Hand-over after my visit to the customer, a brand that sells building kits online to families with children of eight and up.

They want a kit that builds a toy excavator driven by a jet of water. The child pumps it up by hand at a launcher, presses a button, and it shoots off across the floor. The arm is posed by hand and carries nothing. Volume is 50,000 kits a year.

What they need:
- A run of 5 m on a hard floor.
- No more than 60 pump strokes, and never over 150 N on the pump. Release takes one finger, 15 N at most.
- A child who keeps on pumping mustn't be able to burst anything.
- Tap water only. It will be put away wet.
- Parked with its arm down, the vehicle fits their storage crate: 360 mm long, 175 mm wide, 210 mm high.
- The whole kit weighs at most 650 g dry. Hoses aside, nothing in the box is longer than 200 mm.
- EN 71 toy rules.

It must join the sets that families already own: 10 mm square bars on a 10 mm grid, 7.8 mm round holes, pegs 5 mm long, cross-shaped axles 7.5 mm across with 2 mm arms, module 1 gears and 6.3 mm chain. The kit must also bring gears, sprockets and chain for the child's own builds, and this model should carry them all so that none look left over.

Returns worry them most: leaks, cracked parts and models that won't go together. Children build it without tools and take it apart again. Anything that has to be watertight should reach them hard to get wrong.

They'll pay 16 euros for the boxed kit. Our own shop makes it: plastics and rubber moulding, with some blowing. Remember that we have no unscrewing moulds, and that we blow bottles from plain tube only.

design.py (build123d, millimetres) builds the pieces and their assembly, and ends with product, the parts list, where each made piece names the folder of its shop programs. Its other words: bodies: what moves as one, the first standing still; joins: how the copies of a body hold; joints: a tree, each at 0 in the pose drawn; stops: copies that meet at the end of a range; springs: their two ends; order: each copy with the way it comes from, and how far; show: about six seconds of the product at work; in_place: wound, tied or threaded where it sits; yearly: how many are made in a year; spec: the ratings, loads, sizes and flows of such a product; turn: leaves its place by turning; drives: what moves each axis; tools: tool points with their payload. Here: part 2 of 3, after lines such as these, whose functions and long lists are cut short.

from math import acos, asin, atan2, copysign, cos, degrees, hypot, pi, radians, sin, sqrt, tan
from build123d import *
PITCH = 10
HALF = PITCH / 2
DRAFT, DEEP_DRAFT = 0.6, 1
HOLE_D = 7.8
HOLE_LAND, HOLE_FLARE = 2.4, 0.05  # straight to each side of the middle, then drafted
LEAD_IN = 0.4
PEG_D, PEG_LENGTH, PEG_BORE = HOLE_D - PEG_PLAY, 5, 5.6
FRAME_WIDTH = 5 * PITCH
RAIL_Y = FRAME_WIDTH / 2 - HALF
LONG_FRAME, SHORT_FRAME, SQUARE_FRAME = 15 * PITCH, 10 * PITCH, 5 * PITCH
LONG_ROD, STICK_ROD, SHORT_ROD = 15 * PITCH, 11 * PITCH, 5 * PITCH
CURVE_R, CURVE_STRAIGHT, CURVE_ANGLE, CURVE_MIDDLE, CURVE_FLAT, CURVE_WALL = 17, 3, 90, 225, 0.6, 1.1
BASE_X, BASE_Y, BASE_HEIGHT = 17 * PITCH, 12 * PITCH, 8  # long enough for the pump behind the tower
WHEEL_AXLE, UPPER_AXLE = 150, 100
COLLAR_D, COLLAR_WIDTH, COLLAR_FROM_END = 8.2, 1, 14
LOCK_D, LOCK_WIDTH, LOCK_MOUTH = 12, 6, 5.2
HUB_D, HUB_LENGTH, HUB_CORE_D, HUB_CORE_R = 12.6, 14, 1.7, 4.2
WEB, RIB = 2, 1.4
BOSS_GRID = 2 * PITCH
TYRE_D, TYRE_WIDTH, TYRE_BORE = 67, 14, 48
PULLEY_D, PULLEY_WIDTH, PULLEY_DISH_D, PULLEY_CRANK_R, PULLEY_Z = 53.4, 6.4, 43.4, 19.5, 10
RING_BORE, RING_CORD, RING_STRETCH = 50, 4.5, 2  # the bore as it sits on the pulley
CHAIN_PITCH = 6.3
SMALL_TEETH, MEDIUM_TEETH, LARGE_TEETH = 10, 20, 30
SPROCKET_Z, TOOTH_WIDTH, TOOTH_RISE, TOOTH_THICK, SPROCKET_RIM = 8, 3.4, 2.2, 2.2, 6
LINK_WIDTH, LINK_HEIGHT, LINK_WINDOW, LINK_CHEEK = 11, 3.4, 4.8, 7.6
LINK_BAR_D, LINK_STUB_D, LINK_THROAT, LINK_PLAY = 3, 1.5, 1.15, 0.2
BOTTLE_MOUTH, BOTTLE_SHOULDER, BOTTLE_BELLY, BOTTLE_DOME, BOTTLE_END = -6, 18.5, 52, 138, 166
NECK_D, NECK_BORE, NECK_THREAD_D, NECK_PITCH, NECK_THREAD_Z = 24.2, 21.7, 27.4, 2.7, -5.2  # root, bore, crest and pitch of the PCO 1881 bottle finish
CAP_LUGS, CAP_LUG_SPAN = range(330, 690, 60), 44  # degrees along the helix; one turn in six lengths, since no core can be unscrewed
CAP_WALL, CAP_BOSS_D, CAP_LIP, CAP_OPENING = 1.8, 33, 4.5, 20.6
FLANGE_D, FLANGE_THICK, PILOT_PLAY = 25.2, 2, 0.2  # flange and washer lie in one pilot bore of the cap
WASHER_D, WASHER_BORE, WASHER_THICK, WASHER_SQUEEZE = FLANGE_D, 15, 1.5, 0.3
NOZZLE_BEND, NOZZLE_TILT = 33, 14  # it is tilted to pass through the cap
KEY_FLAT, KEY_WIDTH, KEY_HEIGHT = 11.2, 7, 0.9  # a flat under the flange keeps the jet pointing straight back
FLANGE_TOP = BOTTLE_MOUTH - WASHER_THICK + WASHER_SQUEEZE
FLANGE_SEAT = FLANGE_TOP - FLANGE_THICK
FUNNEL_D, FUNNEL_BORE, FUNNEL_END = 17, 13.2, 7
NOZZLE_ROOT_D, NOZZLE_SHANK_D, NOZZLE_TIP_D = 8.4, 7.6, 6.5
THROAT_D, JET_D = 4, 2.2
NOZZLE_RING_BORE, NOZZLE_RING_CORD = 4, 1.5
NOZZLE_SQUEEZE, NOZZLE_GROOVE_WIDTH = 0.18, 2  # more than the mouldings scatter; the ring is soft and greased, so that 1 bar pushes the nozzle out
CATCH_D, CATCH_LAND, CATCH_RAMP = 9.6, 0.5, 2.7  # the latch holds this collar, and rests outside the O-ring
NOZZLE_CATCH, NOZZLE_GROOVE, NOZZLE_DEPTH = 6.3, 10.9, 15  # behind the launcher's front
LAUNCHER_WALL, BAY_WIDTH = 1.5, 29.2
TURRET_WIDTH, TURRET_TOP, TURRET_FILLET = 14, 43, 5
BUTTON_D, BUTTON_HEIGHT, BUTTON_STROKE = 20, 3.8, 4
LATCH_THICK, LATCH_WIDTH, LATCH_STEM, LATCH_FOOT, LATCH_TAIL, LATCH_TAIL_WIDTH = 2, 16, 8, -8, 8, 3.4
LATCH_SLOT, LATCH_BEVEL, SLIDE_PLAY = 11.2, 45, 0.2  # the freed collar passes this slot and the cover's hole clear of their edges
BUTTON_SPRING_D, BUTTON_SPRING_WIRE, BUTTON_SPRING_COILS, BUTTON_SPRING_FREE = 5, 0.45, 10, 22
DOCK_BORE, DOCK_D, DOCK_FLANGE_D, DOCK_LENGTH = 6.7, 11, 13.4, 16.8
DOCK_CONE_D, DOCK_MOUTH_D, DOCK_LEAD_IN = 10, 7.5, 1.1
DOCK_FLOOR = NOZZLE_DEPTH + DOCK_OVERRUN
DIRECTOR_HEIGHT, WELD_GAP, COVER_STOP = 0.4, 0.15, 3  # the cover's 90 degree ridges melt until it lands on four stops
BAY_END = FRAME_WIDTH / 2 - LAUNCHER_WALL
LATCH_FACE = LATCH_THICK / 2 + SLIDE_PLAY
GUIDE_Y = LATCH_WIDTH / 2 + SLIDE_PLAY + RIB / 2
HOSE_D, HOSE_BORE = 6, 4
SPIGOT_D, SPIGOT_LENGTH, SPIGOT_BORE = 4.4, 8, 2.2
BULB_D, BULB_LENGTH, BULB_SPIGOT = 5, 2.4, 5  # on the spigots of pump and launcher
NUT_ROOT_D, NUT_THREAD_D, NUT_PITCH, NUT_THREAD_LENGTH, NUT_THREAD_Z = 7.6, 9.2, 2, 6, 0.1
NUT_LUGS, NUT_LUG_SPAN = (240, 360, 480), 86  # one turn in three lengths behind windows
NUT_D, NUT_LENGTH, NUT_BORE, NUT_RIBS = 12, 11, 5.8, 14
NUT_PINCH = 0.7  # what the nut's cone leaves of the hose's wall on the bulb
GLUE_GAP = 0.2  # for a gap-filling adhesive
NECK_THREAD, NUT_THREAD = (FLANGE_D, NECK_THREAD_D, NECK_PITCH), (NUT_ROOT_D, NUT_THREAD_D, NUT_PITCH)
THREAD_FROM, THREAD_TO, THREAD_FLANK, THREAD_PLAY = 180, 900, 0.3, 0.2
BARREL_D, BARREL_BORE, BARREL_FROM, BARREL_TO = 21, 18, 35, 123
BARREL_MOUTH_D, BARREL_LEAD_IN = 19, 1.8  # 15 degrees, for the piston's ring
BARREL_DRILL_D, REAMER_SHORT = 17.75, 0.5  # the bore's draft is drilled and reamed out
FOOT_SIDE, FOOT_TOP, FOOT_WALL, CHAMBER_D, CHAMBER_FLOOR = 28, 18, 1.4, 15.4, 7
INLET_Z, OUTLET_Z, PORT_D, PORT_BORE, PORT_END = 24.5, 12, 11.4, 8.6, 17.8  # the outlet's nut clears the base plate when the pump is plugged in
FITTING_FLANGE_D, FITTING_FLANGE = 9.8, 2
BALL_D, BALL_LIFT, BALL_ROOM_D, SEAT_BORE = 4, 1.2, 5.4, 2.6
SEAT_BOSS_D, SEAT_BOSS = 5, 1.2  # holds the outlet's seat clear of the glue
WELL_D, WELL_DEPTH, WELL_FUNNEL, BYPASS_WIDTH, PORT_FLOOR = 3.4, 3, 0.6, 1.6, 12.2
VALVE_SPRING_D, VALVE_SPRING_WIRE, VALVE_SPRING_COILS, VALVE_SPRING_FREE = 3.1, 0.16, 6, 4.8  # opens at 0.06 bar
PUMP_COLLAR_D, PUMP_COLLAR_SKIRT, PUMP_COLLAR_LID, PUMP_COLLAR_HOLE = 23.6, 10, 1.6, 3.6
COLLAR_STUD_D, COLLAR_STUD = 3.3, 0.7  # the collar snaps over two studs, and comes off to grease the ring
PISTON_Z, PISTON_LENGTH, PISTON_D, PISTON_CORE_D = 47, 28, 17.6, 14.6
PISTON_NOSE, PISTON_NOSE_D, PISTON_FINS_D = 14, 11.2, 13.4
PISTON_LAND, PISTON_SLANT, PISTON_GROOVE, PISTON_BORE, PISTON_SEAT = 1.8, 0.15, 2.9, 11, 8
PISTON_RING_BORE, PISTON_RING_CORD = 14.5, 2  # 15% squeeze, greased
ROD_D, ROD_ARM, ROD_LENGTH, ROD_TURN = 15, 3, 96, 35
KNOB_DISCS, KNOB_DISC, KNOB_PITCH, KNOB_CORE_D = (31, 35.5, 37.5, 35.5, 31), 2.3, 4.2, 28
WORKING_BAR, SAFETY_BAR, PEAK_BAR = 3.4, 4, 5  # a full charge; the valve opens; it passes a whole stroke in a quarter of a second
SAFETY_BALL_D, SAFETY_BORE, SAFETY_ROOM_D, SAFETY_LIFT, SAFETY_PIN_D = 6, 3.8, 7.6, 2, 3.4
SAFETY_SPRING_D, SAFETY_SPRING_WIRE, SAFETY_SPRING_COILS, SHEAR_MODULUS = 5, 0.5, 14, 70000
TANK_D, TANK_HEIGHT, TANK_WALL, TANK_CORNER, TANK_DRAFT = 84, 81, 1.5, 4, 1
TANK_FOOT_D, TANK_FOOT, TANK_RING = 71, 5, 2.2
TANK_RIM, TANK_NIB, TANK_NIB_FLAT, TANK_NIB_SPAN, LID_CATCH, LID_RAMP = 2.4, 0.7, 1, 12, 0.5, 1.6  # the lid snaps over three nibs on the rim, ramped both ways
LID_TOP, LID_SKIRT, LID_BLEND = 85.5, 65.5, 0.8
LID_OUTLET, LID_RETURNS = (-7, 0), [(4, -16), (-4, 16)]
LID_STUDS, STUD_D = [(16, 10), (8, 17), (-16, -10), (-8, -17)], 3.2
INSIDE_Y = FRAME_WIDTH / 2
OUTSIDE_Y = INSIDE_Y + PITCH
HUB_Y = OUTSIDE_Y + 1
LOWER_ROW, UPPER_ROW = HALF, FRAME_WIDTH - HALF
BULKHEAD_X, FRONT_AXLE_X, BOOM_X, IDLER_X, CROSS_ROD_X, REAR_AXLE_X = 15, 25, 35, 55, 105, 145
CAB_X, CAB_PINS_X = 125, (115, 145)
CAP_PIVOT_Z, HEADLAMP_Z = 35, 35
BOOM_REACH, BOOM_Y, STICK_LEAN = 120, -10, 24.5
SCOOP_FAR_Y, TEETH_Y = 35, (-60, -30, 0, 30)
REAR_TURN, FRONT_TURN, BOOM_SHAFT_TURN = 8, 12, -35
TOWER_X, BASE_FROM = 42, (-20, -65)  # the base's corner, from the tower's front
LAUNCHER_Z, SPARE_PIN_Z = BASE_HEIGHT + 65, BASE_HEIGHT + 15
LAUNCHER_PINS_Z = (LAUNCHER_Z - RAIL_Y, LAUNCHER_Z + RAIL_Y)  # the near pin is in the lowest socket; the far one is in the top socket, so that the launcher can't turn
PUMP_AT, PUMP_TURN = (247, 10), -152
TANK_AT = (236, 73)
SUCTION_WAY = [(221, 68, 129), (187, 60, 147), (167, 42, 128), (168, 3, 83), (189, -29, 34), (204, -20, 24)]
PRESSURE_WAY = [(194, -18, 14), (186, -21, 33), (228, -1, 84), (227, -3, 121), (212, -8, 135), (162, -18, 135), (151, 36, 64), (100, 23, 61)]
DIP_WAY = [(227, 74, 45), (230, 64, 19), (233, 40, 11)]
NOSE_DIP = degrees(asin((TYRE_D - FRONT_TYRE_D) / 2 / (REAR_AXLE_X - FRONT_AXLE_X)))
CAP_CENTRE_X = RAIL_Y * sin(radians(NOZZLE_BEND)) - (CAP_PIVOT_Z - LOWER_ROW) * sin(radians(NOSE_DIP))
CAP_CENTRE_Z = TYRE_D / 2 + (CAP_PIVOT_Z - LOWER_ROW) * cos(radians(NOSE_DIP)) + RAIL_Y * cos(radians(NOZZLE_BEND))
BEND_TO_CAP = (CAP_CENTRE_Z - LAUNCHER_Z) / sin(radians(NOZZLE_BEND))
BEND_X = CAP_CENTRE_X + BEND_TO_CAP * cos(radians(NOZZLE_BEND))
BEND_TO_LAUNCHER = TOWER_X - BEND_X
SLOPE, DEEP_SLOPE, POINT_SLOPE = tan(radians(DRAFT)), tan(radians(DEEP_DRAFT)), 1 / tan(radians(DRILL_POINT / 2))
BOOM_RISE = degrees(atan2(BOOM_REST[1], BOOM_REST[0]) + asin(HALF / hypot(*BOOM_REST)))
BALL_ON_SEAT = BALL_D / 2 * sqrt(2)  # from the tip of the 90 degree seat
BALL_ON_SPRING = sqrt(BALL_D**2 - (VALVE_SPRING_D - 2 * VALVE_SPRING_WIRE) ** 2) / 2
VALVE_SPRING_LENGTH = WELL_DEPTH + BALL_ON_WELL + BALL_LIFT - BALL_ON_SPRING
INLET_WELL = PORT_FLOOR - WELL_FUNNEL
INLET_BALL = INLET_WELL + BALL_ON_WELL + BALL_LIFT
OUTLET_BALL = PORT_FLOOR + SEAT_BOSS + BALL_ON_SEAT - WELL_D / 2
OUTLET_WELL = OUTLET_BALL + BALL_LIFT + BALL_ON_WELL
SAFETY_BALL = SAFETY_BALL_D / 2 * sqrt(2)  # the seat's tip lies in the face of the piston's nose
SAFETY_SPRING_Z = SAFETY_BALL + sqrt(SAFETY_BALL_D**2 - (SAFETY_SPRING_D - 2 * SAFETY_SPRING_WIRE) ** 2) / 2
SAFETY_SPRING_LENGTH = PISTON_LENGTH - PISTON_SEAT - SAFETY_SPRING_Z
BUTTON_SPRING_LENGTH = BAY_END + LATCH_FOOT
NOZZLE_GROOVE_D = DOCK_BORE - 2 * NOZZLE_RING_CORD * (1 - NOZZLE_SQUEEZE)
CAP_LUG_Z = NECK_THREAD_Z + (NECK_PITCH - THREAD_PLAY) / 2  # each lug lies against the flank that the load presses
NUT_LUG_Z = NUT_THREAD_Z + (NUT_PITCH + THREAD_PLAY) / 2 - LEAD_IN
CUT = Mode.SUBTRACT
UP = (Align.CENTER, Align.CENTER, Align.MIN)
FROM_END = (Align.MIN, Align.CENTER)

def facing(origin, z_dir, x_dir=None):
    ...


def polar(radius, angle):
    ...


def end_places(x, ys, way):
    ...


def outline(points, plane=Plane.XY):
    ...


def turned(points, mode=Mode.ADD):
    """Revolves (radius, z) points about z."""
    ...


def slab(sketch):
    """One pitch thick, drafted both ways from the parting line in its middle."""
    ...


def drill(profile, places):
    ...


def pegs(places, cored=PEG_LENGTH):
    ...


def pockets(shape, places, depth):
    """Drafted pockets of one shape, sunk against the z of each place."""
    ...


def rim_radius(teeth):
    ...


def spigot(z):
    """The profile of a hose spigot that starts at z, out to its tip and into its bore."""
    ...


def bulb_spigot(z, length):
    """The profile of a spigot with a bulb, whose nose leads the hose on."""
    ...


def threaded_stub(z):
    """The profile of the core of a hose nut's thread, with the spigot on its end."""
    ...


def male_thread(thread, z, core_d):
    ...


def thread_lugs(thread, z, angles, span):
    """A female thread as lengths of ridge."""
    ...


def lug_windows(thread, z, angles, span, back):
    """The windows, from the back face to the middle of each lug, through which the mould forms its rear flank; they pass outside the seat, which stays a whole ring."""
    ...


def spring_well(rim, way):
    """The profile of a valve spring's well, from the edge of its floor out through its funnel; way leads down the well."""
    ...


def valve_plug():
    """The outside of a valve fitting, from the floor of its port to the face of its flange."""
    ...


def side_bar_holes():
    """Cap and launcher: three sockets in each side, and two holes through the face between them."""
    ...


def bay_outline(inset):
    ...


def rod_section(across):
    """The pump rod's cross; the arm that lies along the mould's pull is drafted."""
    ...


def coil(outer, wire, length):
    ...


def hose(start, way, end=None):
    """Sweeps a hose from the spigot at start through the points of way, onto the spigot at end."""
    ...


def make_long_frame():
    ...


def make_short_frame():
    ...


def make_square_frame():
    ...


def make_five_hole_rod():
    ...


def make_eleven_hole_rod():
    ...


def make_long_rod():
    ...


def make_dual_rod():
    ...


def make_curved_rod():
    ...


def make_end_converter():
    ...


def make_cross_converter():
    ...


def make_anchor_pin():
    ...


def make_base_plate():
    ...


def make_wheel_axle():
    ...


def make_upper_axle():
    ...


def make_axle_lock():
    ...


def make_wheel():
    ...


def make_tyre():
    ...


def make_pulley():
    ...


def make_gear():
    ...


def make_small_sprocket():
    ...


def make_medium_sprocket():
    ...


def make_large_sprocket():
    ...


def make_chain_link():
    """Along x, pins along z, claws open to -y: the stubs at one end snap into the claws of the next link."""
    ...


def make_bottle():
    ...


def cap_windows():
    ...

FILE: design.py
def make_flat_cap():
    boss, bore, back = CAP_BOSS_D / 2, NECK_THREAD_D / 2 + THREAD_PLAY, FLANGE_SEAT - CAP_LIP
    mouth, pilot, opening = bore + (HALF - BOTTLE_MOUTH) * SLOPE, (FLANGE_D + PILOT_PLAY) / 2, CAP_OPENING / 2
    with BuildPart() as part:
        with BuildSketch(mode=Mode.PRIVATE) as plan:
            Rectangle(FRAME_WIDTH, FRAME_WIDTH)
        slab(plan.sketch)
        with BuildSketch(mode=Mode.PRIVATE) as bay:  # cored from behind
            Rectangle(FRAME_WIDTH - 2 * CAP_WALL, FRAME_WIDTH - 2 * PITCH)
        pockets(bay.sketch, [Pos(0, 0, -HALF) * Rot(180, 0, 0)], PITCH - CAP_WALL)
        turned([(0, back), (boss - (HALF - back) * SLOPE, back), (boss, HALF), (0, HALF)])
        seat = [(opening + CAP_LIP * SLOPE, back), (opening, FLANGE_SEAT), (pilot, FLANGE_SEAT), (pilot + HOLE_FLARE, BOTTLE_MOUTH - LEAD_IN), (pilot + LEAD_IN, BOTTLE_MOUTH)]
        turned([(0, back), *seat, (bore, BOTTLE_MOUTH), (mouth, HALF - LEAD_IN), (mouth + LEAD_IN, HALF), (0, HALF)], CUT)
        with BuildSketch(Plane.XY.offset(FLANGE_SEAT)):  # the step that the flange's flat lies against
            with Locations((-KEY_FLAT - PILOT_PLAY / 2, 0)):
                Rectangle(HALF / 2, KEY_WIDTH, align=(Align.MAX, Align.CENTER))
        extrude(amount=KEY_HEIGHT - PILOT_PLAY / 2)
        add(cap_windows(), mode=CUT)
        thread_lugs(NECK_THREAD, CAP_LUG_Z, CAP_LUGS, CAP_LUG_SPAN)
        side_bar_holes()
    return part.part


def make_sealing_washer():
    with BuildPart() as part:
        with BuildSketch():
            Circle(WASHER_D / 2)
            Circle(WASHER_BORE / 2, mode=CUT)
        extrude(amount=WASHER_THICK)
    return part.part


def flange_plane(height):
    """In the nozzle's frame (x along the jet, from the bend): the plane across the bottle at that height."""
    x, z = polar(1, 180 - NOZZLE_BEND)
    return Plane((0, 0, 0), x_dir=(z, 0, -x), z_dir=(x, 0, z)).offset(BEND_TO_CAP + height)


def funnel(height, wide, narrow):
    """The oblique cone from the flange to the straight part of the nozzle."""
    with BuildSketch(flange_plane(height)) as mouth:
        Circle(wide / 2)
    with BuildSketch(Plane((FUNNEL_END, 0, 0), x_dir=(0, 0, 1), z_dir=(-1, 0, 0))) as throat:
        Circle(narrow / 2)
    return loft([mouth.sketch, throat.sketch], ruled=True, mode=Mode.PRIVATE)


def nozzle_bore(extra=0):
    """The straight part of the bore, which narrows to the jet behind the latch's collar."""
    catch, groove, tip = (BEND_TO_LAUNCHER + x for x in (NOZZLE_CATCH, NOZZLE_GROOVE, NOZZLE_DEPTH))
    radii = [(FUNNEL_END, THROAT_D / 2), (catch + CATCH_LAND, THROAT_D / 2 - (catch - FUNNEL_END) * SLOPE), (groove - 1, JET_D / 2 + HOLE_FLARE), (tip, JET_D / 2)]
    return revolve(outline([(FUNNEL_END, 0), *[(x, r + extra) for x, r in radii], (tip, 0)], Plane.XZ), Axis.X, mode=Mode.PRIVATE)


def make_nozzle():
    catch, groove, tip = (BEND_TO_LAUNCHER + x for x in (NOZZLE_CATCH, NOZZLE_GROOVE, NOZZLE_DEPTH))
    shank, land, edge = NOZZLE_SHANK_D / 2, NOZZLE_TIP_D / 2, FLANGE_D / 2
    with BuildPart() as part:
        with BuildPart(mode=Mode.PRIVATE) as flange:
            turned([(0, FLANGE_TOP), (0, FLANGE_SEAT), (edge - 0.3, FLANGE_SEAT), (edge, FLANGE_SEAT + 0.3), (edge, FLANGE_TOP)])
            with Locations((-KEY_FLAT - HALF, 0, FLANGE_SEAT)):
                Box(PITCH, FLANGE_D, 2 * KEY_HEIGHT, mode=CUT)
        add(flange_plane(0) * flange.part)
        add(funnel(FLANGE_SEAT, FUNNEL_D, NOZZLE_ROOT_D))
        stem = [(FUNNEL_END, 0), (FUNNEL_END, NOZZLE_ROOT_D / 2), (BEND_TO_LAUNCHER, shank), (catch, shank), (catch, CATCH_D / 2), (catch + CATCH_LAND, CATCH_D / 2), (catch + CATCH_LAND + CATCH_RAMP, land)]
        stem += [(groove, land), (groove, NOZZLE_GROOVE_D / 2), (groove + NOZZLE_GROOVE_WIDTH, NOZZLE_GROOVE_D / 2), (groove + NOZZLE_GROOVE_WIDTH, land), (tip - 1.2, land), (tip, land - 0.8), (tip, 0)]
        revolve(outline(stem, Plane.XZ), Axis.X)
        add(funnel(FLANGE_TOP, FUNNEL_BORE, THROAT_D), mode=CUT)
        add(nozzle_bore(), mode=CUT)
    return part.part


# Launcher: x up, z toward the vehicle, origin on the nozzle's axis


def make_launcher_body():
    depth, floor = PITCH - LAUNCHER_WALL, LAUNCHER_WALL - HALF
    with BuildPart() as part:
        with BuildSketch(mode=Mode.PRIVATE) as plan:
            Rectangle(FRAME_WIDTH, FRAME_WIDTH)
            Rectangle(TURRET_TOP, TURRET_WIDTH, align=FROM_END)
            fillet([v for v in plan.vertices() if abs(v.Y) < RAIL_Y and v.X < TURRET_TOP - 1], TURRET_FILLET)
        slab(plan.sketch)
        with BuildSketch(mode=Mode.PRIVATE) as bay:
            Rectangle(2 * BAY_END, BAY_WIDTH)
        pockets(bay.sketch, [Pos(0, 0, HALF)], depth)
        with BuildSketch(mode=Mode.PRIVATE) as channel:
            Rectangle(TURRET_TOP, LATCH_STEM + 2 * SLIDE_PLAY + PITCH * SLOPE)
        pockets(channel.sketch, [Pos(TURRET_TOP / 2 + HALF, 0, HALF)], HALF + LATCH_FACE)
        with BuildSketch(Plane.XY.offset(floor)):  # ribs that guide the latch and the spring; the cover is welded to the long ones
            for way in (-1, 1):
                with Locations((0, way * GUIDE_Y)):
                    Rectangle(2 * BAY_END + 1, RIB)
                with Locations((-BAY_END + 2.5, way * (BUTTON_SPRING_D / 2 + SLIDE_PLAY + RIB / 2))):
                    Rectangle(6, RIB)
        extrude(amount=depth - LAUNCHER_WALL - WELD_GAP, taper=DRAFT)
        with BuildSketch(Plane.XY.offset(floor)):  # the stops that set the cover's height
            with GridLocations(2 * BAY_END - COVER_STOP + 1, GUIDE_Y + BAY_WIDTH / 2 + RIB / 2, 2, 2):
                Rectangle(COVER_STOP + 1, RIB)
        extrude(amount=depth - LAUNCHER_WALL, taper=DRAFT)
        Cylinder((DOCK_D + GLUE_GAP) / 2, PITCH, mode=CUT)
        side_bar_holes()
        pegs(end_places(-FRAME_WIDTH / 2, (-RAIL_Y, RAIL_Y), -1))
    return part.part


def make_launcher_cover():
    back = HALF - LAUNCHER_WALL
    with BuildPart() as part:
        extrude(Plane.XY.offset(back) * bay_outline(SLIDE_PLAY / 2), amount=LAUNCHER_WALL)
        with BuildSketch(Plane.XY.offset(LATCH_FACE)):  # the latch slides on this ring and rib
            Circle(LATCH_SLOT / 2 + RIB)
            Rectangle(TURRET_TOP, RIB, align=FROM_END)
        extrude(amount=back - LATCH_FACE)
        for y in (-GUIDE_Y, GUIDE_Y):  # energy directors, as moulded; their tips melt into the body's long ribs
            extrude(outline([(y - DIRECTOR_HEIGHT, back), (y, back - DIRECTOR_HEIGHT), (y + DIRECTOR_HEIGHT, back)], Plane.YZ), amount=BAY_END - 1, both=True)
        turned([(0, 0), (LATCH_SLOT / 2, 0), (LATCH_SLOT / 2, HALF - 1), (LATCH_SLOT / 2 + 1, HALF), (0, HALF)], CUT)
    return part.part


def make_button():
    head, catch = TURRET_TOP + BUTTON_STROKE, NOZZLE_SHANK_D / 2 + SLIDE_PLAY / 2
    slot = catch + BUTTON_STROKE + LATCH_SLOT / 2 + SLIDE_PLAY / 2
    with BuildPart() as part:
        with BuildSketch():
            with Locations((LATCH_FOOT, 0)):
                Rectangle(BAY_END - PITCH * SLOPE / 2 - LATCH_FOOT, LATCH_WIDTH, align=FROM_END)
                Rectangle(2 * LATCH_TAIL, LATCH_TAIL_WIDTH)
            Rectangle(head + 1, LATCH_STEM, align=FROM_END)
            with Locations((slot / 2 - catch, 0)):
                SlotOverall(slot, LATCH_SLOT, mode=CUT)
        extrude(amount=LATCH_THICK / 2, both=True)
        with BuildSketch():  # the slot is bevelled toward the vehicle
            with Locations((slot / 2 - catch, 0)):
                SlotOverall(slot, LATCH_SLOT)
        extrude(amount=LATCH_THICK / 2, taper=-LATCH_BEVEL, mode=CUT)
        with BuildSketch():
            with BuildLine():
                Polyline((head + BUTTON_HEIGHT, 0), (head - 0.05, 0), (head + 0.3, BUTTON_D / 2 - 0.8))
                ThreePointArc((head + 0.3, BUTTON_D / 2 - 0.8), (head + 1.1, BUTTON_D / 2), (head + 1.9, BUTTON_D / 2 - 0.6))
                TangentArc((head + BUTTON_HEIGHT, 0), (head + 1.9, BUTTON_D / 2 - 0.6), tangent=(-0.05, 1))
            make_face()
        revolve(axis=Axis.X)
    return part.part


def make_button_spring():
    with BuildPart() as part:
        coil(BUTTON_SPRING_D, BUTTON_SPRING_WIRE, BUTTON_SPRING_LENGTH)
    return part.part


def make_launcher_socket():
    """z counts rearward from the launcher's front."""
    face, wall, bore, mouth = HALF + LATCH_FACE, PITCH - LAUNCHER_WALL, DOCK_BORE / 2, DOCK_CONE_D / 2
    cone = NOZZLE_CATCH + CATCH_LAND + SLIDE_PLAY
    throat = cone + (DOCK_CONE_D - DOCK_MOUTH_D) / (CATCH_D - NOZZLE_TIP_D) * CATCH_RAMP
    with BuildPart() as part:
        outside = [(mouth, face), (DOCK_FLANGE_D / 2, face), (DOCK_FLANGE_D / 2, wall), (DOCK_D / 2, wall), (DOCK_D / 2, PITCH), (DOCK_D / 2 - 0.6, DOCK_LENGTH)]
        inside = [(SPIGOT_BORE / 2 + 0.2, DOCK_FLOOR), (bore - HOLE_FLARE, DOCK_FLOOR), (bore, NOZZLE_GROOVE + NOZZLE_GROOVE_WIDTH), (bore, throat + DOCK_LEAD_IN), (DOCK_MOUTH_D / 2, throat), (mouth, cone)]
        turned([*outside, *threaded_stub(DOCK_LENGTH), *inside])
        add(male_thread(NUT_THREAD, DOCK_LENGTH + NUT_THREAD_Z, NUT_ROOT_D))
    return part.part


def nut_windows():
    return lug_windows(NUT_THREAD, NUT_LUG_Z, NUT_LUGS, NUT_LUG_SPAN, NUT_LENGTH)


def make_hose_nut():
    r, bore, end = NUT_D / 2, NUT_THREAD_D / 2 + THREAD_PLAY, NUT_THREAD_LENGTH + 2
    _, _, (bulb, crest), (nose, tip), _ = bulb_spigot(NUT_THREAD_LENGTH - LEAD_IN, BULB_SPIGOT)
    slope, cone = (bulb - nose) / (tip - crest), bulb + NUT_PINCH  # the cone follows the bulb's nose
    clamp = [(NUT_BORE / 2 + 0.2, NUT_LENGTH), (NUT_BORE / 2, NUT_LENGTH - 0.6), (NUT_BORE / 2, crest + (cone - NUT_BORE / 2) / slope), (cone + (crest - end) * slope, end)]
    with BuildPart() as part:
        turned([(bore + LEAD_IN / 2, 0), (r, 0), (r - 0.1, NUT_LENGTH - 1), (r - 0.3, NUT_LENGTH), *clamp, (bore, end), (bore + end * SLOPE, LEAD_IN / 2)])
        add(nut_windows(), mode=CUT)
        thread_lugs(NUT_THREAD, NUT_LUG_Z, NUT_LUGS, NUT_LUG_SPAN)
        with PolarLocations(r - 0.2, NUT_RIBS):
            Cone(0.8, 0.6, NUT_LENGTH - 3, align=UP)
    return part.part


# Pump: ports along x


def barrel_core():
    """The (radius, z) profile of the moulded bore."""
    chamber, top = CHAMBER_D / 2, BARREL_DRILL_D / 2 - HOLE_FLARE
    throat = BARREL_TO - BARREL_LEAD_IN * (BARREL_MOUTH_D - 2 * top) / (BARREL_MOUTH_D - BARREL_BORE)
    low = top - (throat - BARREL_FROM) * SLOPE
    sump = [(0, CHAMBER_FLOOR), (chamber - (BARREL_FROM - CHAMBER_FLOOR) * SLOPE, CHAMBER_FLOOR), (chamber, BARREL_FROM - 1)]
    return [*sump, (low, BARREL_FROM), (top, throat), (BARREL_MOUTH_D / 2, BARREL_TO), (0, BARREL_TO)]


def pump_barrel_blank():
    """One moulding from the foot to the collar."""
    r, post = BARREL_D / 2, FOOT_TOP - FOOT_WALL
    inlet, outlet = (facing((0, 0, z), (1, 0, 0), (0, 0, 1)) for z in (INLET_Z, OUTLET_Z))
    with BuildPart() as part:
        with BuildSketch(Plane.XZ):
            with Locations((0, (FOOT_TOP + PEG_LENGTH) / 2)):
                Rectangle(FOOT_SIDE, FOOT_TOP - PEG_LENGTH)
        extrude(amount=FOOT_SIDE / 2, taper=DRAFT)
        mirror(about=Plane.XZ)
        with BuildSketch(mode=Mode.PRIVATE) as hollow:
            Trapezoid(BOSS_GRID - HOLE_D - 1, 2.6, 60)
        pockets(hollow.sketch, [Rot(0, 0, turn) * Pos(0, FOOT_SIDE / 2 - FOOT_WALL - 1.3, PEG_LENGTH) * Rot(180, 0, 0) for turn in (0, 90, 180)], post - PEG_LENGTH)
        pegs([facing((x, y, PEG_LENGTH), (0, 0, -1), (1, 0, 0)) for x in (-PITCH, PITCH) for y in (-PITCH, PITCH)], cored=post)
        with Locations((0, 0, FOOT_TOP - 1)):
            Cylinder(r, BARREL_TO - FOOT_TOP + 1, align=UP)
        with BuildPart(mode=Mode.PRIVATE) as studs:  # ramped toward the top
            with Locations(facing((0, 0, 0), (0, 1, 0))):
                Cylinder(COLLAR_STUD_D / 2, BARREL_D + 2 * COLLAR_STUD)
            turned([(0, -COLLAR_STUD_D), (r + COLLAR_STUD, -COLLAR_STUD_D), (r + COLLAR_STUD, -LEAD_IN), (r + 0.1, COLLAR_STUD_D / 2), (0, COLLAR_STUD_D / 2)], Mode.INTERSECT)
        with Locations((0, 0, BARREL_TO - PUMP_COLLAR_SKIRT / 2)):
            add(studs.part)
        with Locations(inlet, outlet):
            Cylinder(PORT_D / 2, PORT_END, align=UP)
        drill([(0, PORT_FLOOR), (PORT_BORE / 2, PORT_FLOOR), (PORT_BORE / 2, PORT_END - LEAD_IN), (PORT_BORE / 2 + LEAD_IN, PORT_END), (0, PORT_END)], [inlet, outlet])
        turned(barrel_core(), CUT)
        well = spring_well(INLET_WELL, -1)  # the spring's well, and the slot that leads round the open ball
        drill([(0, well[0][1]), *well, (0, well[-1][1])], [inlet])
        with Locations(inlet):
            Box(BALL_ROOM_D, BYPASS_WIDTH, PORT_FLOOR, align=UP, mode=CUT)
        with Locations(outlet * Pos(0, 0, PORT_FLOOR)):  # valve seat
            Cylinder(SEAT_BOSS_D / 2, SEAT_BOSS, align=UP)
        seat = PORT_FLOOR + SEAT_BOSS
        drill([(0, 0), (SEAT_BORE / 2, 0), (SEAT_BORE / 2, seat - (WELL_D - SEAT_BORE) / 2), (WELL_D / 2, seat), (0, seat)], [outlet])
    return part.part


def make_pump_barrel():
    drilled, bore, reamed = BARREL_DRILL_D / 2, BARREL_BORE / 2, BARREL_FROM + REAMER_SHORT
    with BuildPart() as part:
        add(pump_barrel_blank())
        turned([(0, BARREL_FROM - drilled * POINT_SLOPE), (drilled, BARREL_FROM), (drilled, reamed), (bore, reamed), (bore, BARREL_TO), (0, BARREL_TO)], CUT)
    return part.part


def make_inlet_fitting():
    apex = INLET_BALL + BALL_ON_SEAT
    with BuildPart() as part:
        turned([*valve_plug(), *bulb_spigot(PORT_END + FITTING_FLANGE, SPIGOT_LENGTH), (SEAT_BORE / 2, apex - SEAT_BORE / 2), (BALL_ROOM_D / 2, apex - BALL_ROOM_D / 2)])
    return part.part


def make_outlet_fitting():
    with BuildPart() as part:
        turned([*valve_plug(), *threaded_stub(PORT_END + FITTING_FLANGE), (SPIGOT_BORE / 2 + 0.1, OUTLET_WELL + WELL_DEPTH), *spring_well(OUTLET_WELL, 1)])
        add(male_thread(NUT_THREAD, PORT_END + FITTING_FLANGE + NUT_THREAD_Z, NUT_ROOT_D))
        with BuildSketch(Plane.XY.offset(OUTLET_WELL - 1)):  # the slot that leads round the open ball
            Rectangle(BALL_ROOM_D - 0.4, BYPASS_WIDTH)
        extrude(amount=WELL_DEPTH + 3, taper=DRAFT, mode=CUT)
    return part.part


def make_ball(d):
    with BuildPart() as part:
        Sphere(d / 2)
    return part.part


def make_valve_spring():
    with BuildPart() as part:
        coil(VALVE_SPRING_D, VALVE_SPRING_WIRE, VALVE_SPRING_LENGTH)
    return part.part


def make_safety_spring():
    with BuildPart() as part:
        coil(SAFETY_SPRING_D, SAFETY_SPRING_WIRE, SAFETY_SPRING_LENGTH)
    return part.part


def make_pump_collar():
    r, bore, guide = PUMP_COLLAR_D / 2, (BARREL_D + SLIDE_PLAY) / 2, ROD_D / 2 + SLIDE_PLAY
    with BuildPart() as part:
        inside = [(guide + LEAD_IN, PUMP_COLLAR_LID), (guide, PUMP_COLLAR_LID - LEAD_IN), (guide, 0), (bore, 0), (bore + 0.15, LEAD_IN - PUMP_COLLAR_SKIRT), (bore + LEAD_IN, -PUMP_COLLAR_SKIRT)]
        turned([*inside, (r + 0.15, -PUMP_COLLAR_SKIRT), (r, PUMP_COLLAR_LID - 0.6), (r - 0.6, PUMP_COLLAR_LID)])
        with Locations(facing((0, 0, -PUMP_COLLAR_SKIRT / 2), (0, 1, 0))):
            Cylinder(PUMP_COLLAR_HOLE / 2, 2 * PUMP_COLLAR_D, mode=CUT)
    return part.part


def piston_room():
    """The profile of the piston's inside, from its top down to the safety valve's seat and bore."""
    bore, room, hole = (PISTON_BORE + GLUE_GAP) / 2, SAFETY_ROOM_D / 2, SAFETY_BORE / 2
    step = PISTON_NOSE + PISTON_LAND
    return [(bore + LEAD_IN, PISTON_LENGTH), (bore, PISTON_LENGTH - LEAD_IN), (bore, PISTON_LENGTH - PISTON_SEAT), (bore - 0.1, step + 1.4), (room + step * SLOPE, step), (room, room), (hole, hole), (hole, 0)]


def make_piston():
    land, core, nose = PISTON_D / 2, PISTON_CORE_D / 2, PISTON_NOSE_D / 2
    lands = (PISTON_NOSE, PISTON_NOSE + PISTON_LAND + PISTON_GROOVE, PISTON_LENGTH - PISTON_LAND)
    outside = [p for z in lands for p in ((core, z - PISTON_SLANT), (land, z), (land, z + PISTON_LAND), (core, z + PISTON_LAND + PISTON_SLANT))][1:-1]
    with BuildPart() as part:
        turned([(0, 0), (nose - 1.6, 0), (nose, 1.6), (nose, PISTON_NOSE - PISTON_SLANT), *outside, (0, PISTON_LENGTH)])
        extrude(Plane.XY.offset(WEB) * rod_section(PISTON_FINS_D), amount=PISTON_NOSE - WEB)
        turned([(0, PISTON_LENGTH), *piston_room(), (0, 0)], CUT)
    return part.part


def make_plunger():
    """z counts from the top of the piston."""
    with BuildPart() as part:
        for k, d in enumerate(KNOB_DISCS):
            z, half = ROD_LENGTH + KNOB_DISC / 2 + k * KNOB_PITCH, KNOB_DISC / 2
            with BuildPart():
                with BuildSketch(Plane.XZ):
                    with Locations((0, z)):
                        SlotOverall(d, KNOB_DISC + 0.2)
                    split(bisect_by=Plane.YZ)
                revolve(axis=Axis.Z)
                edge = half - d * SLOPE
                extrude(outline([(-d, z - edge), (0, z - half), (d, z - edge), (d, z + edge), (0, z + half), (-d, z + edge)], Plane.YZ), amount=d, both=True, mode=Mode.INTERSECT)
        extrude(Plane.XY.offset(ROD_LENGTH + KNOB_DISC / 2) * rod_section(KNOB_CORE_D), amount=(len(KNOB_DISCS) - 1) * KNOB_PITCH)
        extrude(rod_section(ROD_D), amount=ROD_LENGTH + KNOB_DISC / 2)
        extrude(rod_section(PISTON_BORE), amount=-PISTON_SEAT)
        pin, tip = SAFETY_PIN_D / 2, SAFETY_BALL + SAFETY_BALL_D / 2 + SAFETY_LIFT - PISTON_LENGTH  # guides the safety valve's spring and stops its ball
        turned([(0, tip), (pin - LEAD_IN, tip), (pin, tip + 2 * LEAD_IN), (pin, -PISTON_SEAT), (0, -PISTON_SEAT)])
    return part.part

# Reservoir and hoses


def make_reservoir():
    r, lean, foot = TANK_D / 2, tan(radians(TANK_DRAFT)), TANK_FOOT_D / 2
    crest, floor, wall = TANK_HEIGHT - TANK_RIM, TANK_FOOT + TANK_WALL, r - TANK_NIB
    with BuildPart() as part:
        with BuildSketch(Plane.XZ) as section:
            rim = [(wall, crest), (wall, TANK_HEIGHT), (wall - TANK_WALL, TANK_HEIGHT)]
            Polygon((0, TANK_FOOT), (wall - (crest - TANK_FOOT) * lean, TANK_FOOT), *rim, (wall - TANK_WALL - (crest - floor) * lean, floor), (0, floor), align=None)
            fillet([v for v in section.vertices() if v.X > 1 and abs(v.Y - TANK_FOOT) < 0.1], TANK_CORNER)
            fillet([v for v in section.vertices() if v.X > 1 and abs(v.Y - floor) < 0.1], TANK_CORNER - TANK_WALL)
            Polygon((foot - TANK_RING + 0.1, 0), (foot - 0.1, 0), (foot, TANK_FOOT + 0.5), (foot - TANK_RING, TANK_FOOT + 0.5), align=None)
        revolve(axis=Axis.Z)
        rise = TANK_NIB + 0.1
        nib = [(r - rise, crest - rise * LID_RAMP), (r, crest), (r, crest + TANK_NIB_FLAT), (r - rise, crest + TANK_NIB_FLAT + rise * LID_RAMP)]
        for turn in range(0, 360, 120):
            revolve(outline(nib, Plane.XZ.rotated((0, 0, turn - TANK_NIB_SPAN / 2))), Axis.Z, TANK_NIB_SPAN)
    return part.part


def make_reservoir_lid():
    bore, flare, under = (TANK_D + SLIDE_PLAY) / 2, (LID_TOP - LID_SKIRT) * tan(radians(TANK_DRAFT)), LID_TOP - TANK_WALL
    r, seat, catch = bore + TANK_WALL - 0.3, TANK_HEIGHT - TANK_RIM, TANK_D / 2 - LID_CATCH
    with BuildPart() as part:
        with BuildSketch(Plane.XZ) as section:
            ramp = (bore - catch) * LID_RAMP
            bead = [(bore, seat + TANK_NIB_FLAT + 0.1), (bore, seat), (catch, seat - ramp), (catch, seat - ramp - LEAD_IN), (bore, seat - 2 * ramp - LEAD_IN)]
            Polygon((0, under), (bore - 3.8, under), (bore - 2.1, under - 1.4), (bore - 1.8, TANK_HEIGHT), (catch, TANK_HEIGHT), *bead, (bore + flare, LID_SKIRT), (r + flare, LID_SKIRT), (r, LID_TOP), (0, LID_TOP), align=None)
            fillet([v for v in section.vertices() if v.X > 1 and abs(v.Y - LID_TOP) < 0.1], TANK_CORNER)
        revolve(axis=Axis.Z)
        with BuildPart(mode=Mode.PRIVATE) as port:  # a spigot above the lid and one below it
            turned([(SPIGOT_D / 2, 0), *spigot(TANK_WALL / 2), (SPIGOT_BORE / 2 - 0.1, 0)])
            mirror(about=Plane.XY)
        with Locations(*[(x, y, LID_TOP - TANK_WALL / 2) for x, y in (LID_OUTLET, *LID_RETURNS)]):
            Cylinder(SPIGOT_D / 2 - LEAD_IN, TANK_WALL, mode=CUT)
            add(port.part)
        with Locations(*[(x, y, LID_TOP) for x, y in LID_STUDS]):
            Cone(STUD_D / 2, STUD_D / 2 - 0.2, SPIGOT_LENGTH, align=UP)
        top = part.faces().filter_by(Plane.XY).filter_by_position(Axis.Z, LID_TOP - 0.1, LID_TOP + 0.1).sort_by(SortBy.AREA)[-1]
        fillet([edge for wire in top.inner_wires() for edge in wire.edges()], LID_BLEND)
    return part.part


PUMP = Location((*PUMP_AT, 0), PUMP_TURN)
TANK = Pos(*TANK_AT)
INLET, OUTLET = (PUMP * facing((0, 0, z), (1, 0, 0), (0, 0, 1)) for z in (INLET_Z, OUTLET_Z))
DOCK = facing((TOWER_X, 0, LAUNCHER_Z), (1, 0, 0), (0, 0, 1))
FITTING_FACE = PORT_END + FITTING_FLANGE


def make_suction_hose():
    with BuildPart() as part:  # 300 long
        hose(TANK * Pos(*LID_OUTLET, LID_TOP + LID_BLEND), SUCTION_WAY, INLET * Pos(0, 0, FITTING_FACE))
    return part.part


def make_pressure_hose():
    with BuildPart() as part:  # 440 long
        hose(OUTLET * Pos(0, 0, FITTING_FACE + NUT_THREAD_LENGTH), PRESSURE_WAY, DOCK * Pos(0, 0, DOCK_LENGTH + NUT_THREAD_LENGTH))
    return part.part


def make_dip_hose():
    with BuildPart() as part:  # 95 long
        hose(TANK * facing((*LID_OUTLET, LID_TOP - TANK_WALL), (0, 0, -1)), DIP_WAY)
        with Locations(facing(DIP_WAY[-1], (0, -1, -1))):  # cut on a slant, so that the floor can't shut it
            Box(2 * HOSE_D, 3 * HOSE_D, HOSE_D, mode=CUT)
    return part.part


def make_o_ring(bore, cord):
    with BuildPart() as part:
        Torus((bore + cord) / 2, cord / 2)
    return part.part


# Places. A place on an axle has z along it, pointing outward on that side.
SIDES = (-1, 1)
X, Y, Z = Vector(1, 0, 0), Vector(0, 1, 0), Vector(0, 0, 1)
CHASSIS = Pos(0, 0, TYRE_D / 2) * Rot(0, -NOSE_DIP, 0) * Pos(-REAR_AXLE_X, 0, -LOWER_ROW)
REAR = CHASSIS * Pos(REAR_AXLE_X, 0, LOWER_ROW) * Rot(0, REAR_TURN, 0)
FRONT = CHASSIS * Pos(FRONT_AXLE_X, 0, LOWER_ROW) * Rot(0, FRONT_TURN, 0)
SHAFT = CHASSIS * Pos(BOOM_X, 0, UPPER_ROW) * Rot(0, BOOM_SHAFT_TURN, 0)
IDLER = CHASSIS * Pos(IDLER_X, 0, UPPER_ROW)
BOOM = CHASSIS * Pos(BOOM_X, BOOM_Y, UPPER_ROW) * Rot(0, BOOM_RISE, 0)
STICK = BOOM * Pos(-BOOM_REACH, PITCH, 0) * Rot(0, STICK_LEAN - BOOM_RISE, 0)
SCOOP = STICK * Pos(0, 0, PITCH - STICK_ROD)
CAP = facing((CAP_CENTRE_X, 0, CAP_CENTRE_Z), (-cos(radians(NOZZLE_BEND)), 0, sin(radians(NOZZLE_BEND))), (sin(radians(NOZZLE_BEND)), 0, cos(radians(NOZZLE_BEND))))
LAUNCHER = facing((TOWER_X + HALF, 0, LAUNCHER_Z), -X, Z)
TOWER_TIE = Pos(TOWER_X + FRAME_WIDTH - HALF, 0, BASE_HEIGHT + LONG_FRAME - HALF)
PISTON = PUMP * Location((0, 0, PISTON_Z), ROD_TURN)
TOOTH_X = FRAME_WIDTH - 2 * PITCH  # the scoop's rear rail, from the stick
LOCK_Y = INSIDE_Y - LOCK_WIDTH / 2 - SLIDE_PLAY
BOOM_LOCK_Y = HALF + LOCK_WIDTH / 2 + SLIDE_PLAY
UPPER_AXLE_Y = OUTSIDE_Y + COLLAR_FROM_END + COLLAR_WIDTH / 2


def on_axle(place, y, side):
    return place * facing((0, side * y, 0), side * Y, X)


def across(place, x, y, z):
    return place * facing((x, y, z), Y, X)


def chain_ring(place, teeth):
    step = 360 / teeth
    return [place * Pos(0, 0, SPROCKET_Z) * Rot(0, 0, -k * step) * Pos(rim_radius(teeth) + LINK_HEIGHT / 2 + LINK_PLAY, CHAIN_PITCH / 2) * Rot(0, 0, -90) for k in range(teeth)]


if __name__ == "__main__":
    long_frame, short_frame, pin, link = make_long_frame(), make_short_frame(), make_anchor_pin(), make_chain_link()
    short_rod, tie_rod, curved_rod = make_five_hole_rod(), make_dual_rod(), make_curved_rod()
    end_converter, cross_converter = make_end_converter(), make_cross_converter()
    wheel_axle, upper_axle, lock = make_wheel_axle(), make_upper_axle(), make_axle_lock()
    gear, small_sprocket, medium_sprocket, large_sprocket = make_gear(), make_small_sprocket(), make_medium_sprocket(), make_large_sprocket()
    wheel, tyre, pulley, front_tyre = make_wheel(), make_tyre(), make_pulley(), make_o_ring(RING_BORE, RING_CORD)
    nut, ball, valve_spring = make_hose_nut(), make_ball(BALL_D), make_valve_spring()
    assembly = Compound(children=[
        Pos(TOWER_X + BASE_FROM[0], BASE_FROM[1]) * make_base_plate(),  # Base plate-1
        *[CHASSIS * facing((0, s * (INSIDE_Y + HALF), FRAME_WIDTH / 2), s * Y, X) * long_frame for s in SIDES],  # Long frame
        *[facing((TOWER_X + FRAME_WIDTH / 2, s * (INSIDE_Y + HALF), BASE_HEIGHT), s * Y, Z) * long_frame for s in SIDES],  # Long frame
        *[CHASSIS * facing((CAB_X, s * (OUTSIDE_Y + HALF), UPPER_ROW - HALF), -Y, Z) * short_frame for s in SIDES],  # Short frame
        SCOOP * facing((PITCH, SCOOP_FAR_Y, 0), Z, -Y) * short_frame,  # Short frame-3
        CHASSIS * facing((BULKHEAD_X, -INSIDE_Y, FRAME_WIDTH / 2), -X, Y) * make_square_frame(),  # Square frame-1
        *[CHASSIS * facing((-HALF, s * (INSIDE_Y + HALF), 0), -X, Z) * short_rod for s in SIDES],  # Five-hole rod
        CHASSIS * facing((CROSS_ROD_X, INSIDE_Y, UPPER_ROW), -X, -Y) * tie_rod,  # Dual rod-1
        TOWER_TIE * facing((0, INSIDE_Y, 0), Z, -Y) * tie_rod,  # Dual rod-2
        *[CHASSIS * facing((-PITCH, s * (INSIDE_Y + HALF), HEADLAMP_Z), X, s * Y) * end_converter for s in SIDES],  # End converter
        CHASSIS * facing((BULKHEAD_X - HALF, 0, UPPER_ROW), X, Z) * cross_converter,  # Cross converter-1
        SCOOP * Pos(-PITCH, -PITCH, -HALF) * cross_converter,  # Cross converter-2
        BOOM * facing((-BOOM_REACH - HALF, 0, 0), -Y, X) * make_long_rod(),  # Long rod-1
        STICK * facing((0, 0, HALF), -Y, -Z) * make_eleven_hole_rod(),  # Eleven-hole rod-1
        *[SCOOP * facing((TOOTH_X, y, CURVE_R + PITCH - CURVE_FLAT), -Y, X) * Rot(0, 0, 270 - CURVE_MIDDLE) * curved_rod for y in TEETH_Y],  # Curved rod
        *[across(CHASSIS, BULKHEAD_X, INSIDE_Y, z) * pin for z in (LOWER_ROW, UPPER_ROW)],  # Anchor pin
        across(CHASSIS, CROSS_ROD_X, -INSIDE_Y, UPPER_ROW) * pin,  # Anchor pin-3
        *[across(CHASSIS, REAR_AXLE_X, s * INSIDE_Y, CAP_PIVOT_Z) * pin for s in SIDES],  # Anchor pin
        *[across(CHASSIS, x, s * OUTSIDE_Y, UPPER_ROW) * pin for s in SIDES for x in CAB_PINS_X],  # Anchor pin
        *[across(place, 0, -HALF, 0) * pin for place in (STICK, SCOOP)],  # Anchor pin
        *[SCOOP * Pos(TOOTH_X, y, HALF) * pin for y in TEETH_Y],  # Anchor pin
        across(TOWER_TIE, 0, -INSIDE_Y, 0) * pin,  # Anchor pin-16
        *[across(Pos(), TOWER_X + HALF, s * INSIDE_Y, z) * pin for s, z in zip(SIDES, LAUNCHER_PINS_Z)],  # Anchor pin
        across(Pos(), TOWER_X + HALF, INSIDE_Y, SPARE_PIN_Z) * pin,  # Anchor pin-19
        *[across(place, 0, -WHEEL_AXLE / 2, 0) * wheel_axle for place in (REAR, FRONT)],  # Wheel axle
        *[across(place, 0, -UPPER_AXLE_Y, 0) * upper_axle for place in (SHAFT, IDLER)],  # Upper axle
        *[across(SHAFT, 0, BOOM_Y + s * BOOM_LOCK_Y, 0) * Rot(0, 0, 135) * lock for s in SIDES],  # Axle lock
        *[across(IDLER, 0, s * LOCK_Y, 0) * Rot(0, 0, 135) * lock for s in SIDES],  # Axle lock
        *[on_axle(REAR, HUB_Y, s) * gear for s in SIDES],  # Gear
        *[on_axle(REAR, HUB_Y + HUB_LENGTH, s) * large_sprocket for s in SIDES],  # Large sprocket
        *[on_axle(REAR, HUB_Y + 2 * HUB_LENGTH, s) * wheel for s in SIDES],  # Wheel
        *[on_axle(REAR, HUB_Y + 2.5 * HUB_LENGTH, s) * tyre for s in SIDES],  # Tyre
        *[on_axle(FRONT, HUB_Y, s) * medium_sprocket for s in SIDES],  # Medium sprocket
        *[on_axle(FRONT, HUB_Y + HUB_LENGTH, s) * pulley for s in SIDES],  # Pulley
        *[on_axle(FRONT, HUB_Y + HUB_LENGTH + PULLEY_Z, s) * front_tyre for s in SIDES],  # Pulley ring
        *[on_axle(SHAFT, HUB_Y, s) * small_sprocket for s in SIDES],  # Small sprocket
        *[place * link for s in SIDES for place in chain_ring(on_axle(FRONT, HUB_Y, s), MEDIUM_TEETH)],  # Chain link
        *[place * link for s in SIDES for place in chain_ring(on_axle(SHAFT, HUB_Y, s), SMALL_TEETH)],  # Chain link
        CAP * make_flat_cap(),  # Flat cap-1
        CAP * make_bottle(),  # Bottle-1
        CAP * Pos(0, 0, FLANGE_TOP - WASHER_SQUEEZE / 2) * make_sealing_washer(),  # Sealing washer-1
        Pos(BEND_X, 0, LAUNCHER_Z) * make_nozzle(),  # Nozzle-1
        DOCK * Pos(0, 0, NOZZLE_GROOVE + NOZZLE_GROOVE_WIDTH / 2) * make_o_ring(NOZZLE_RING_BORE, NOZZLE_RING_CORD),  # Nozzle ring-1
        LAUNCHER * make_launcher_body(),  # Launcher body-1
        LAUNCHER * make_launcher_cover(),  # Launcher cover-1
        LAUNCHER * make_button(),  # Button-1
        Pos(TOWER_X + HALF, 0, LAUNCHER_Z - BAY_END + PITCH * SLOPE / 2) * make_button_spring(),  # Button spring-1
        DOCK * make_launcher_socket(),  # Launcher socket-1
        DOCK * Pos(0, 0, DOCK_LENGTH + LEAD_IN) * nut,  # Hose nut-1
        OUTLET * Pos(0, 0, FITTING_FACE + LEAD_IN) * nut,  # Hose nut-2
        PUMP * make_pump_barrel(),  # Pump barrel-1
        PUMP * Pos(0, 0, BARREL_TO) * make_pump_collar(),  # Pump collar-1
        PISTON * make_piston(),  # Piston-1
        PISTON * Pos(0, 0, PISTON_NOSE + PISTON_LAND + PISTON_GROOVE / 2) * make_o_ring(PISTON_RING_BORE, PISTON_RING_CORD),  # Piston ring-1
        PISTON * Pos(0, 0, PISTON_LENGTH) * make_plunger(),  # Plunger-1
        PISTON * Pos(0, 0, SAFETY_BALL) * make_ball(SAFETY_BALL_D),  # Safety ball-1
        PISTON * Pos(0, 0, SAFETY_SPRING_Z) * make_safety_spring(),  # Safety spring-1
        INLET * make_inlet_fitting(),  # Inlet fitting-1
        OUTLET * make_outlet_fitting(),  # Outlet fitting-1
        INLET * Pos(0, 0, INLET_BALL) * ball,  # Valve ball-1
        OUTLET * Pos(0, 0, OUTLET_BALL) * ball,  # Valve ball-2
        INLET * Pos(0, 0, INLET_WELL - WELL_DEPTH) * valve_spring,  # Valve spring-1
        OUTLET * Pos(0, 0, OUTLET_BALL + BALL_ON_SPRING) * valve_spring,  # Valve spring-2
        TANK * make_reservoir(),  # Reservoir-1
        TANK * make_reservoir_lid(),  # Reservoir lid-1
        make_dip_hose(),  # Dip hose-1
        make_suction_hose(),  # Suction hose-1
        make_pressure_hose(),  # Pressure hose-1
    ])

WHITE, BLUE, SKY, NAVY = "#e9e6d8 plastic", "#0c5cb4 plastic", "#1399d2 plastic", "#1846b4 plastic"
YELLOW, RED, BLACK, GREY = "#f5c21b plastic", "#c4202a plastic", "#151515 plastic", "#9c9fa4 plastic"
DEEP_GREEN, BOTTLE_GREEN = "#1c9a5a translucent plastic", "#008a08 clear plastic"
ACETAL = "acetal (POM)"
MADE = [
    ("ABS", WHITE, ["Long frame", "Square frame", "Five-hole rod", "Eleven-hole rod", "Dual rod", "Curved rod", "End converter", "Cross converter", "Launcher body", "Launcher cover"]),
    ("ABS", BLUE, ["Short frame"]),
    ("ABS", GREY, ["Base plate"]),
    ("ABS", SKY, ["Wheel", "Pulley"]),
    ("ABS", YELLOW, ["Long rod", "Flat cap", "Launcher socket", "Pump collar", "Piston", "Plunger", "Inlet fitting", "Outlet fitting"]),
    (ACETAL, RED, ["Anchor pin"]),
    (ACETAL, BLACK, ["Wheel axle", "Upper axle", "Axle lock", "Chain link"]),
    (ACETAL, NAVY, ["Gear"]),
    (ACETAL, YELLOW, ["Small sprocket", "Medium sprocket", "Large sprocket", "Nozzle"]),
    (ACETAL, WHITE, ["Button"]),
    ("PP", YELLOW, ["Hose nut"]),
    ("PC", DEEP_GREEN, ["Pump barrel"]),
    ("ABS", DEEP_GREEN, ["Reservoir", "Reservoir lid"]),  # a translucent grade
    ("PET", BOTTLE_GREEN, ["Bottle"]),
    ("rubber NR", "black rubber", ["Tyre"]),
    ("rubber NBR", "black rubber", ["Sealing washer"]),
    ("stainless steel 304", "stainless steel", ["Button spring", "Valve spring", "Safety spring"]),
]
PIECES = {name: {"folder": name.lower().replace(" ", "_").replace("-", "_"), "material": material, "finish": finish} for material, finish, names in MADE for name in names}
PIECES |= {
    "Pulley ring": {"bought": f"ORING {RING_BORE - RING_STRETCH}x{RING_CORD}"},
    "Nozzle ring": {"bought": f"ORING {NOZZLE_RING_BORE}x{NOZZLE_RING_CORD}"},  # NBR, 50 Shore A, fitted with silicone grease
    "Piston ring": {"bought": f"ORING {PISTON_RING_BORE}x{PISTON_RING_CORD}"},  # NBR, 70 Shore A, fitted with silicone grease
    "Valve ball": {"bought": f"NBR valve ball {BALL_D} mm, 70 Shore A", "material": "rubber NBR", "finish": "black rubber"},
    "Safety ball": {"bought": f"NBR valve ball {SAFETY_BALL_D} mm, 90 Shore A", "material": "rubber NBR", "finish": "black rubber"},
}
for name, length in (("Dip hose", 95), ("Suction hose", 300), ("Pressure hose", 440)):
    PIECES[name] = {"bought": f"soft PVC hose {HOSE_D} x {HOSE_BORE}, 6 bar, {length} long", "material": "TPE", "finish": "#eceef0 plastic", "tube": HOSE_D}


def copies(piece, *numbers):
    return [f"{piece}-{n}" for n in numbers]


def pins(*numbers):
    return copies("Anchor pin", *numbers)


def spot(place, x=0, y=0, z=0):
    return list((place * Pos(x, y, z)).position)


def heading(place, way):
    return list((place * Pos(way)).position - place.position)


def put(names, way, travel, **more):
    return {"put": [names] if isinstance(names, str) else names, "from": list(way), "travel": travel, **more}


def hinge(name, on, moves, place, **more):
    return {"name": name, "type": "hinge", "on": on, "moves": moves, "at": spot(place), "axis": list(Y), **more}


def slide(name, moves, at, axis, travel, on="stand", **more):
    return {"name": name, "type": "slide", "on": on, "moves": moves, "at": at, "axis": list(axis), "range": travel, **more}


def stop(joint, at, *between):
    return {"joint": joint, "at": at, "between": list(between)}


# The four chain rings: front near, front far, upper near, upper far
RING_STARTS = [1, 1 + MEDIUM_TEETH, 1 + 2 * MEDIUM_TEETH, 1 + 2 * MEDIUM_TEETH + SMALL_TEETH, 1 + 2 * (MEDIUM_TEETH + SMALL_TEETH)]
RINGS = [copies("Chain link", *range(a, b)) for a, b in zip(RING_STARTS, RING_STARTS[1:])]
PUMP_DOWN = BARREL_FROM - (BARREL_DRILL_D - PISTON_D) / 2 * POINT_SLOPE - PISTON_Z - PISTON_NOSE
PUMP_UP = BARREL_TO - PISTON_Z - PISTON_LENGTH
PORT_WAY, BOTTLE_WAY, NOSE_WAY = Vector(heading(INLET, Z)), Vector(heading(CAP, Z)), Vector(heading(CHASSIS, -X))
SCOOP_UP = Vector(heading(SCOOP, Z))
PUMP_NEWTONS = round(PEAK_BAR / 10 * pi * BARREL_BORE**2 / 4)
IN_PUMP = spot(PUMP, z=(INLET_Z + OUTLET_Z) / 2)


def pressed(*pairs):
    return [[a, b, "press"] for a, others in pairs for b in others]


def wheel_steps(n, way):
    """One side's gears, sprockets, chains and wheels; n is 1 on the near side and 2 on the far one."""
    return [
        put(f"Gear-{n}", way, 45),
        put(f"Large sprocket-{n}", way, 30),
        {"group": f"rear wheel {n}", "steps": [{"put": [f"Wheel-{n}"]}, put(f"Tyre-{n}", way, 20)]},
        put(f"@rear wheel {n}", way, 20),
        put(f"Medium sprocket-{n}", way, 45),
        *[{"put": [name], "in_place": "wound"} for name in RINGS[n - 1]],  # the links are snapped into a chain first, then wrapped and closed
        {"group": f"front wheel {n}", "steps": [{"put": [f"Pulley-{n}"]}, put(f"Pulley ring-{n}", way, 12)]},
        put(f"@front wheel {n}", way, 30),
        put(f"Small sprocket-{n}", way, 20),
        *[{"put": [name], "in_place": "wound"} for name in RINGS[n + 1]],
    ]


product = {
    "name": "Water-jet excavator with launcher and pump",
    "yearly": 50000,
    "pieces": PIECES,
    "spec": {
        "grams": 598,
        "flows": [
            {"of": "water", "bar": 0.1, "in": list(DIP_WAY[-2]), "out": IN_PUMP, "open": {"inlet valve": BALL_LIFT}, "shut": {"inlet valve": 0}, "bore": 1},
            {"of": "water", "bar": WORKING_BAR, "in": IN_PUMP, "out": spot(CAP), "open": {"outlet valve": BALL_LIFT}, "shut": {"outlet valve": 0}, "bore": 1},
            {"of": "water", "bar": SAFETY_BAR, "in": IN_PUMP, "out": spot(PISTON, ROD_ARM, ROD_ARM, PISTON_LENGTH + PITCH), "open": {"safety valve": SAFETY_LIFT}, "shut": {"safety valve": 0}, "bore": 1},
        ],
        "loads": [{"in": "Bottle-1", "bar": PEAK_BAR}, {"in": "Pump barrel-1", "bar": PEAK_BAR}, {"joint": "pump", "newtons": PUMP_NEWTONS}],
    },
    "bodies": {
        "stand": ["Base plate-1"],
        "chassis": [
            *copies("Long frame", 1, 2), *copies("Short frame", 1, 2), "Square frame-1", *copies("Five-hole rod", 1, 2), "Dual rod-1", *copies("End converter", 1, 2),
            "Cross converter-1", *pins(*range(1, 10)), "Flat cap-1", "Bottle-1", "Sealing washer-1", "Nozzle-1", "Nozzle ring-1",
        ],
        "rear wheels": ["Wheel axle-1", *[c for piece in ("Gear", "Large sprocket", "Wheel", "Tyre") for c in copies(piece, 1, 2)]],
        "front wheels": ["Wheel axle-2", *[c for piece in ("Medium sprocket", "Pulley", "Pulley ring") for c in copies(piece, 1, 2)], *RINGS[0], *RINGS[1]],
        "boom shaft": ["Upper axle-1", *copies("Small sprocket", 1, 2), *copies("Axle lock", 1, 2), *RINGS[2], *RINGS[3]],
        "idle shaft": ["Upper axle-2", *copies("Axle lock", 3, 4)],
        "boom": ["Long rod-1", *pins(10)],
        "stick": ["Eleven-hole rod-1", "Cross converter-2", "Short frame-3", *copies("Curved rod", 1, 2, 3, 4), *pins(*range(11, 16))],
        "plunger": ["Plunger-1", "Piston-1", "Piston ring-1"],
        "button": ["Button-1"],
        "inlet ball": ["Valve ball-1"],
        "outlet ball": ["Valve ball-2"],
        "safety ball": ["Safety ball-1"],
    },
    "joins": [
        *pressed(  # all pull apart by hand, and pegs, pins and hubs grip by their ribs; cap, teeth and converters sit on one axis each and can be turned against their grip
            ("Long frame-1", ["Square frame-1", "Five-hole rod-1", *pins(3, 4, 6, 7)]),
            ("Long frame-2", ["Dual rod-1", "Five-hole rod-2", *pins(1, 2, 5, 8, 9)]),
            ("Square frame-1", ["Cross converter-1", *pins(1, 2)]),
            ("Dual rod-1", pins(3)),
            ("Flat cap-1", pins(4, 5)),
            ("Short frame-1", pins(6, 7)),
            ("Short frame-2", pins(8, 9)),
            *[(f"Five-hole rod-{n}", [f"End converter-{n}"]) for n in (1, 2)],
            ("Long rod-1", pins(10)),
            ("Anchor pin-11", ["Eleven-hole rod-1", "Cross converter-2"]),
            ("Short frame-3", ["Cross converter-2", *pins(12, 13, 14, 15)]),
            *[(f"Curved rod-{n}", pins(11 + n)) for n in (1, 2, 3, 4)],
            ("Base plate-1", copies("Long frame", 3, 4)),
            ("Long frame-3", pins(16, 17)),
            ("Long frame-4", ["Dual rod-2", *pins(18, 19)]),
            ("Dual rod-2", pins(16)),
            ("Launcher body-1", pins(17, 18)),
            ("Wheel axle-1", [c for piece in ("Gear", "Large sprocket", "Wheel") for c in copies(piece, 1, 2)]),
            ("Wheel axle-2", [c for piece in ("Medium sprocket", "Pulley") for c in copies(piece, 1, 2)]),
            ("Upper axle-1", copies("Small sprocket", 1, 2)),
            *[(f"Wheel-{n}", [f"Tyre-{n}"]) for n in (1, 2)],
            ("Reservoir lid-1", ["Dip hose-1", "Suction hose-1"]),
            ("Suction hose-1", ["Inlet fitting-1"]),
            ("Pressure hose-1", ["Outlet fitting-1", "Launcher socket-1", *copies("Hose nut", 1, 2)]),  # the nuts are screwed on, and pinch the hose on its spigot's bulb
        ),
        *[[f"Axle lock-{n}", f"Upper axle-{(n + 1) // 2}", "snap"] for n in (1, 2, 3, 4)],
        *[[a, b, "snap"] for ring in RINGS for a, b in zip(ring, ring[1:] + ring[:1])],
        ["Reservoir lid-1", "Reservoir-1", "snap"],
        ["Launcher cover-1", "Launcher body-1", "weld"],  # ultrasonic, onto the body's ribs
        ["Launcher socket-1", "Launcher body-1", "glue"],
        *[["Pump barrel-1", other, "glue"] for other in ("Inlet fitting-1", "Outlet fitting-1")],
        ["Pump collar-1", "Pump barrel-1", "snap"],
        ["Piston-1", "Plunger-1", "glue"],
    ],
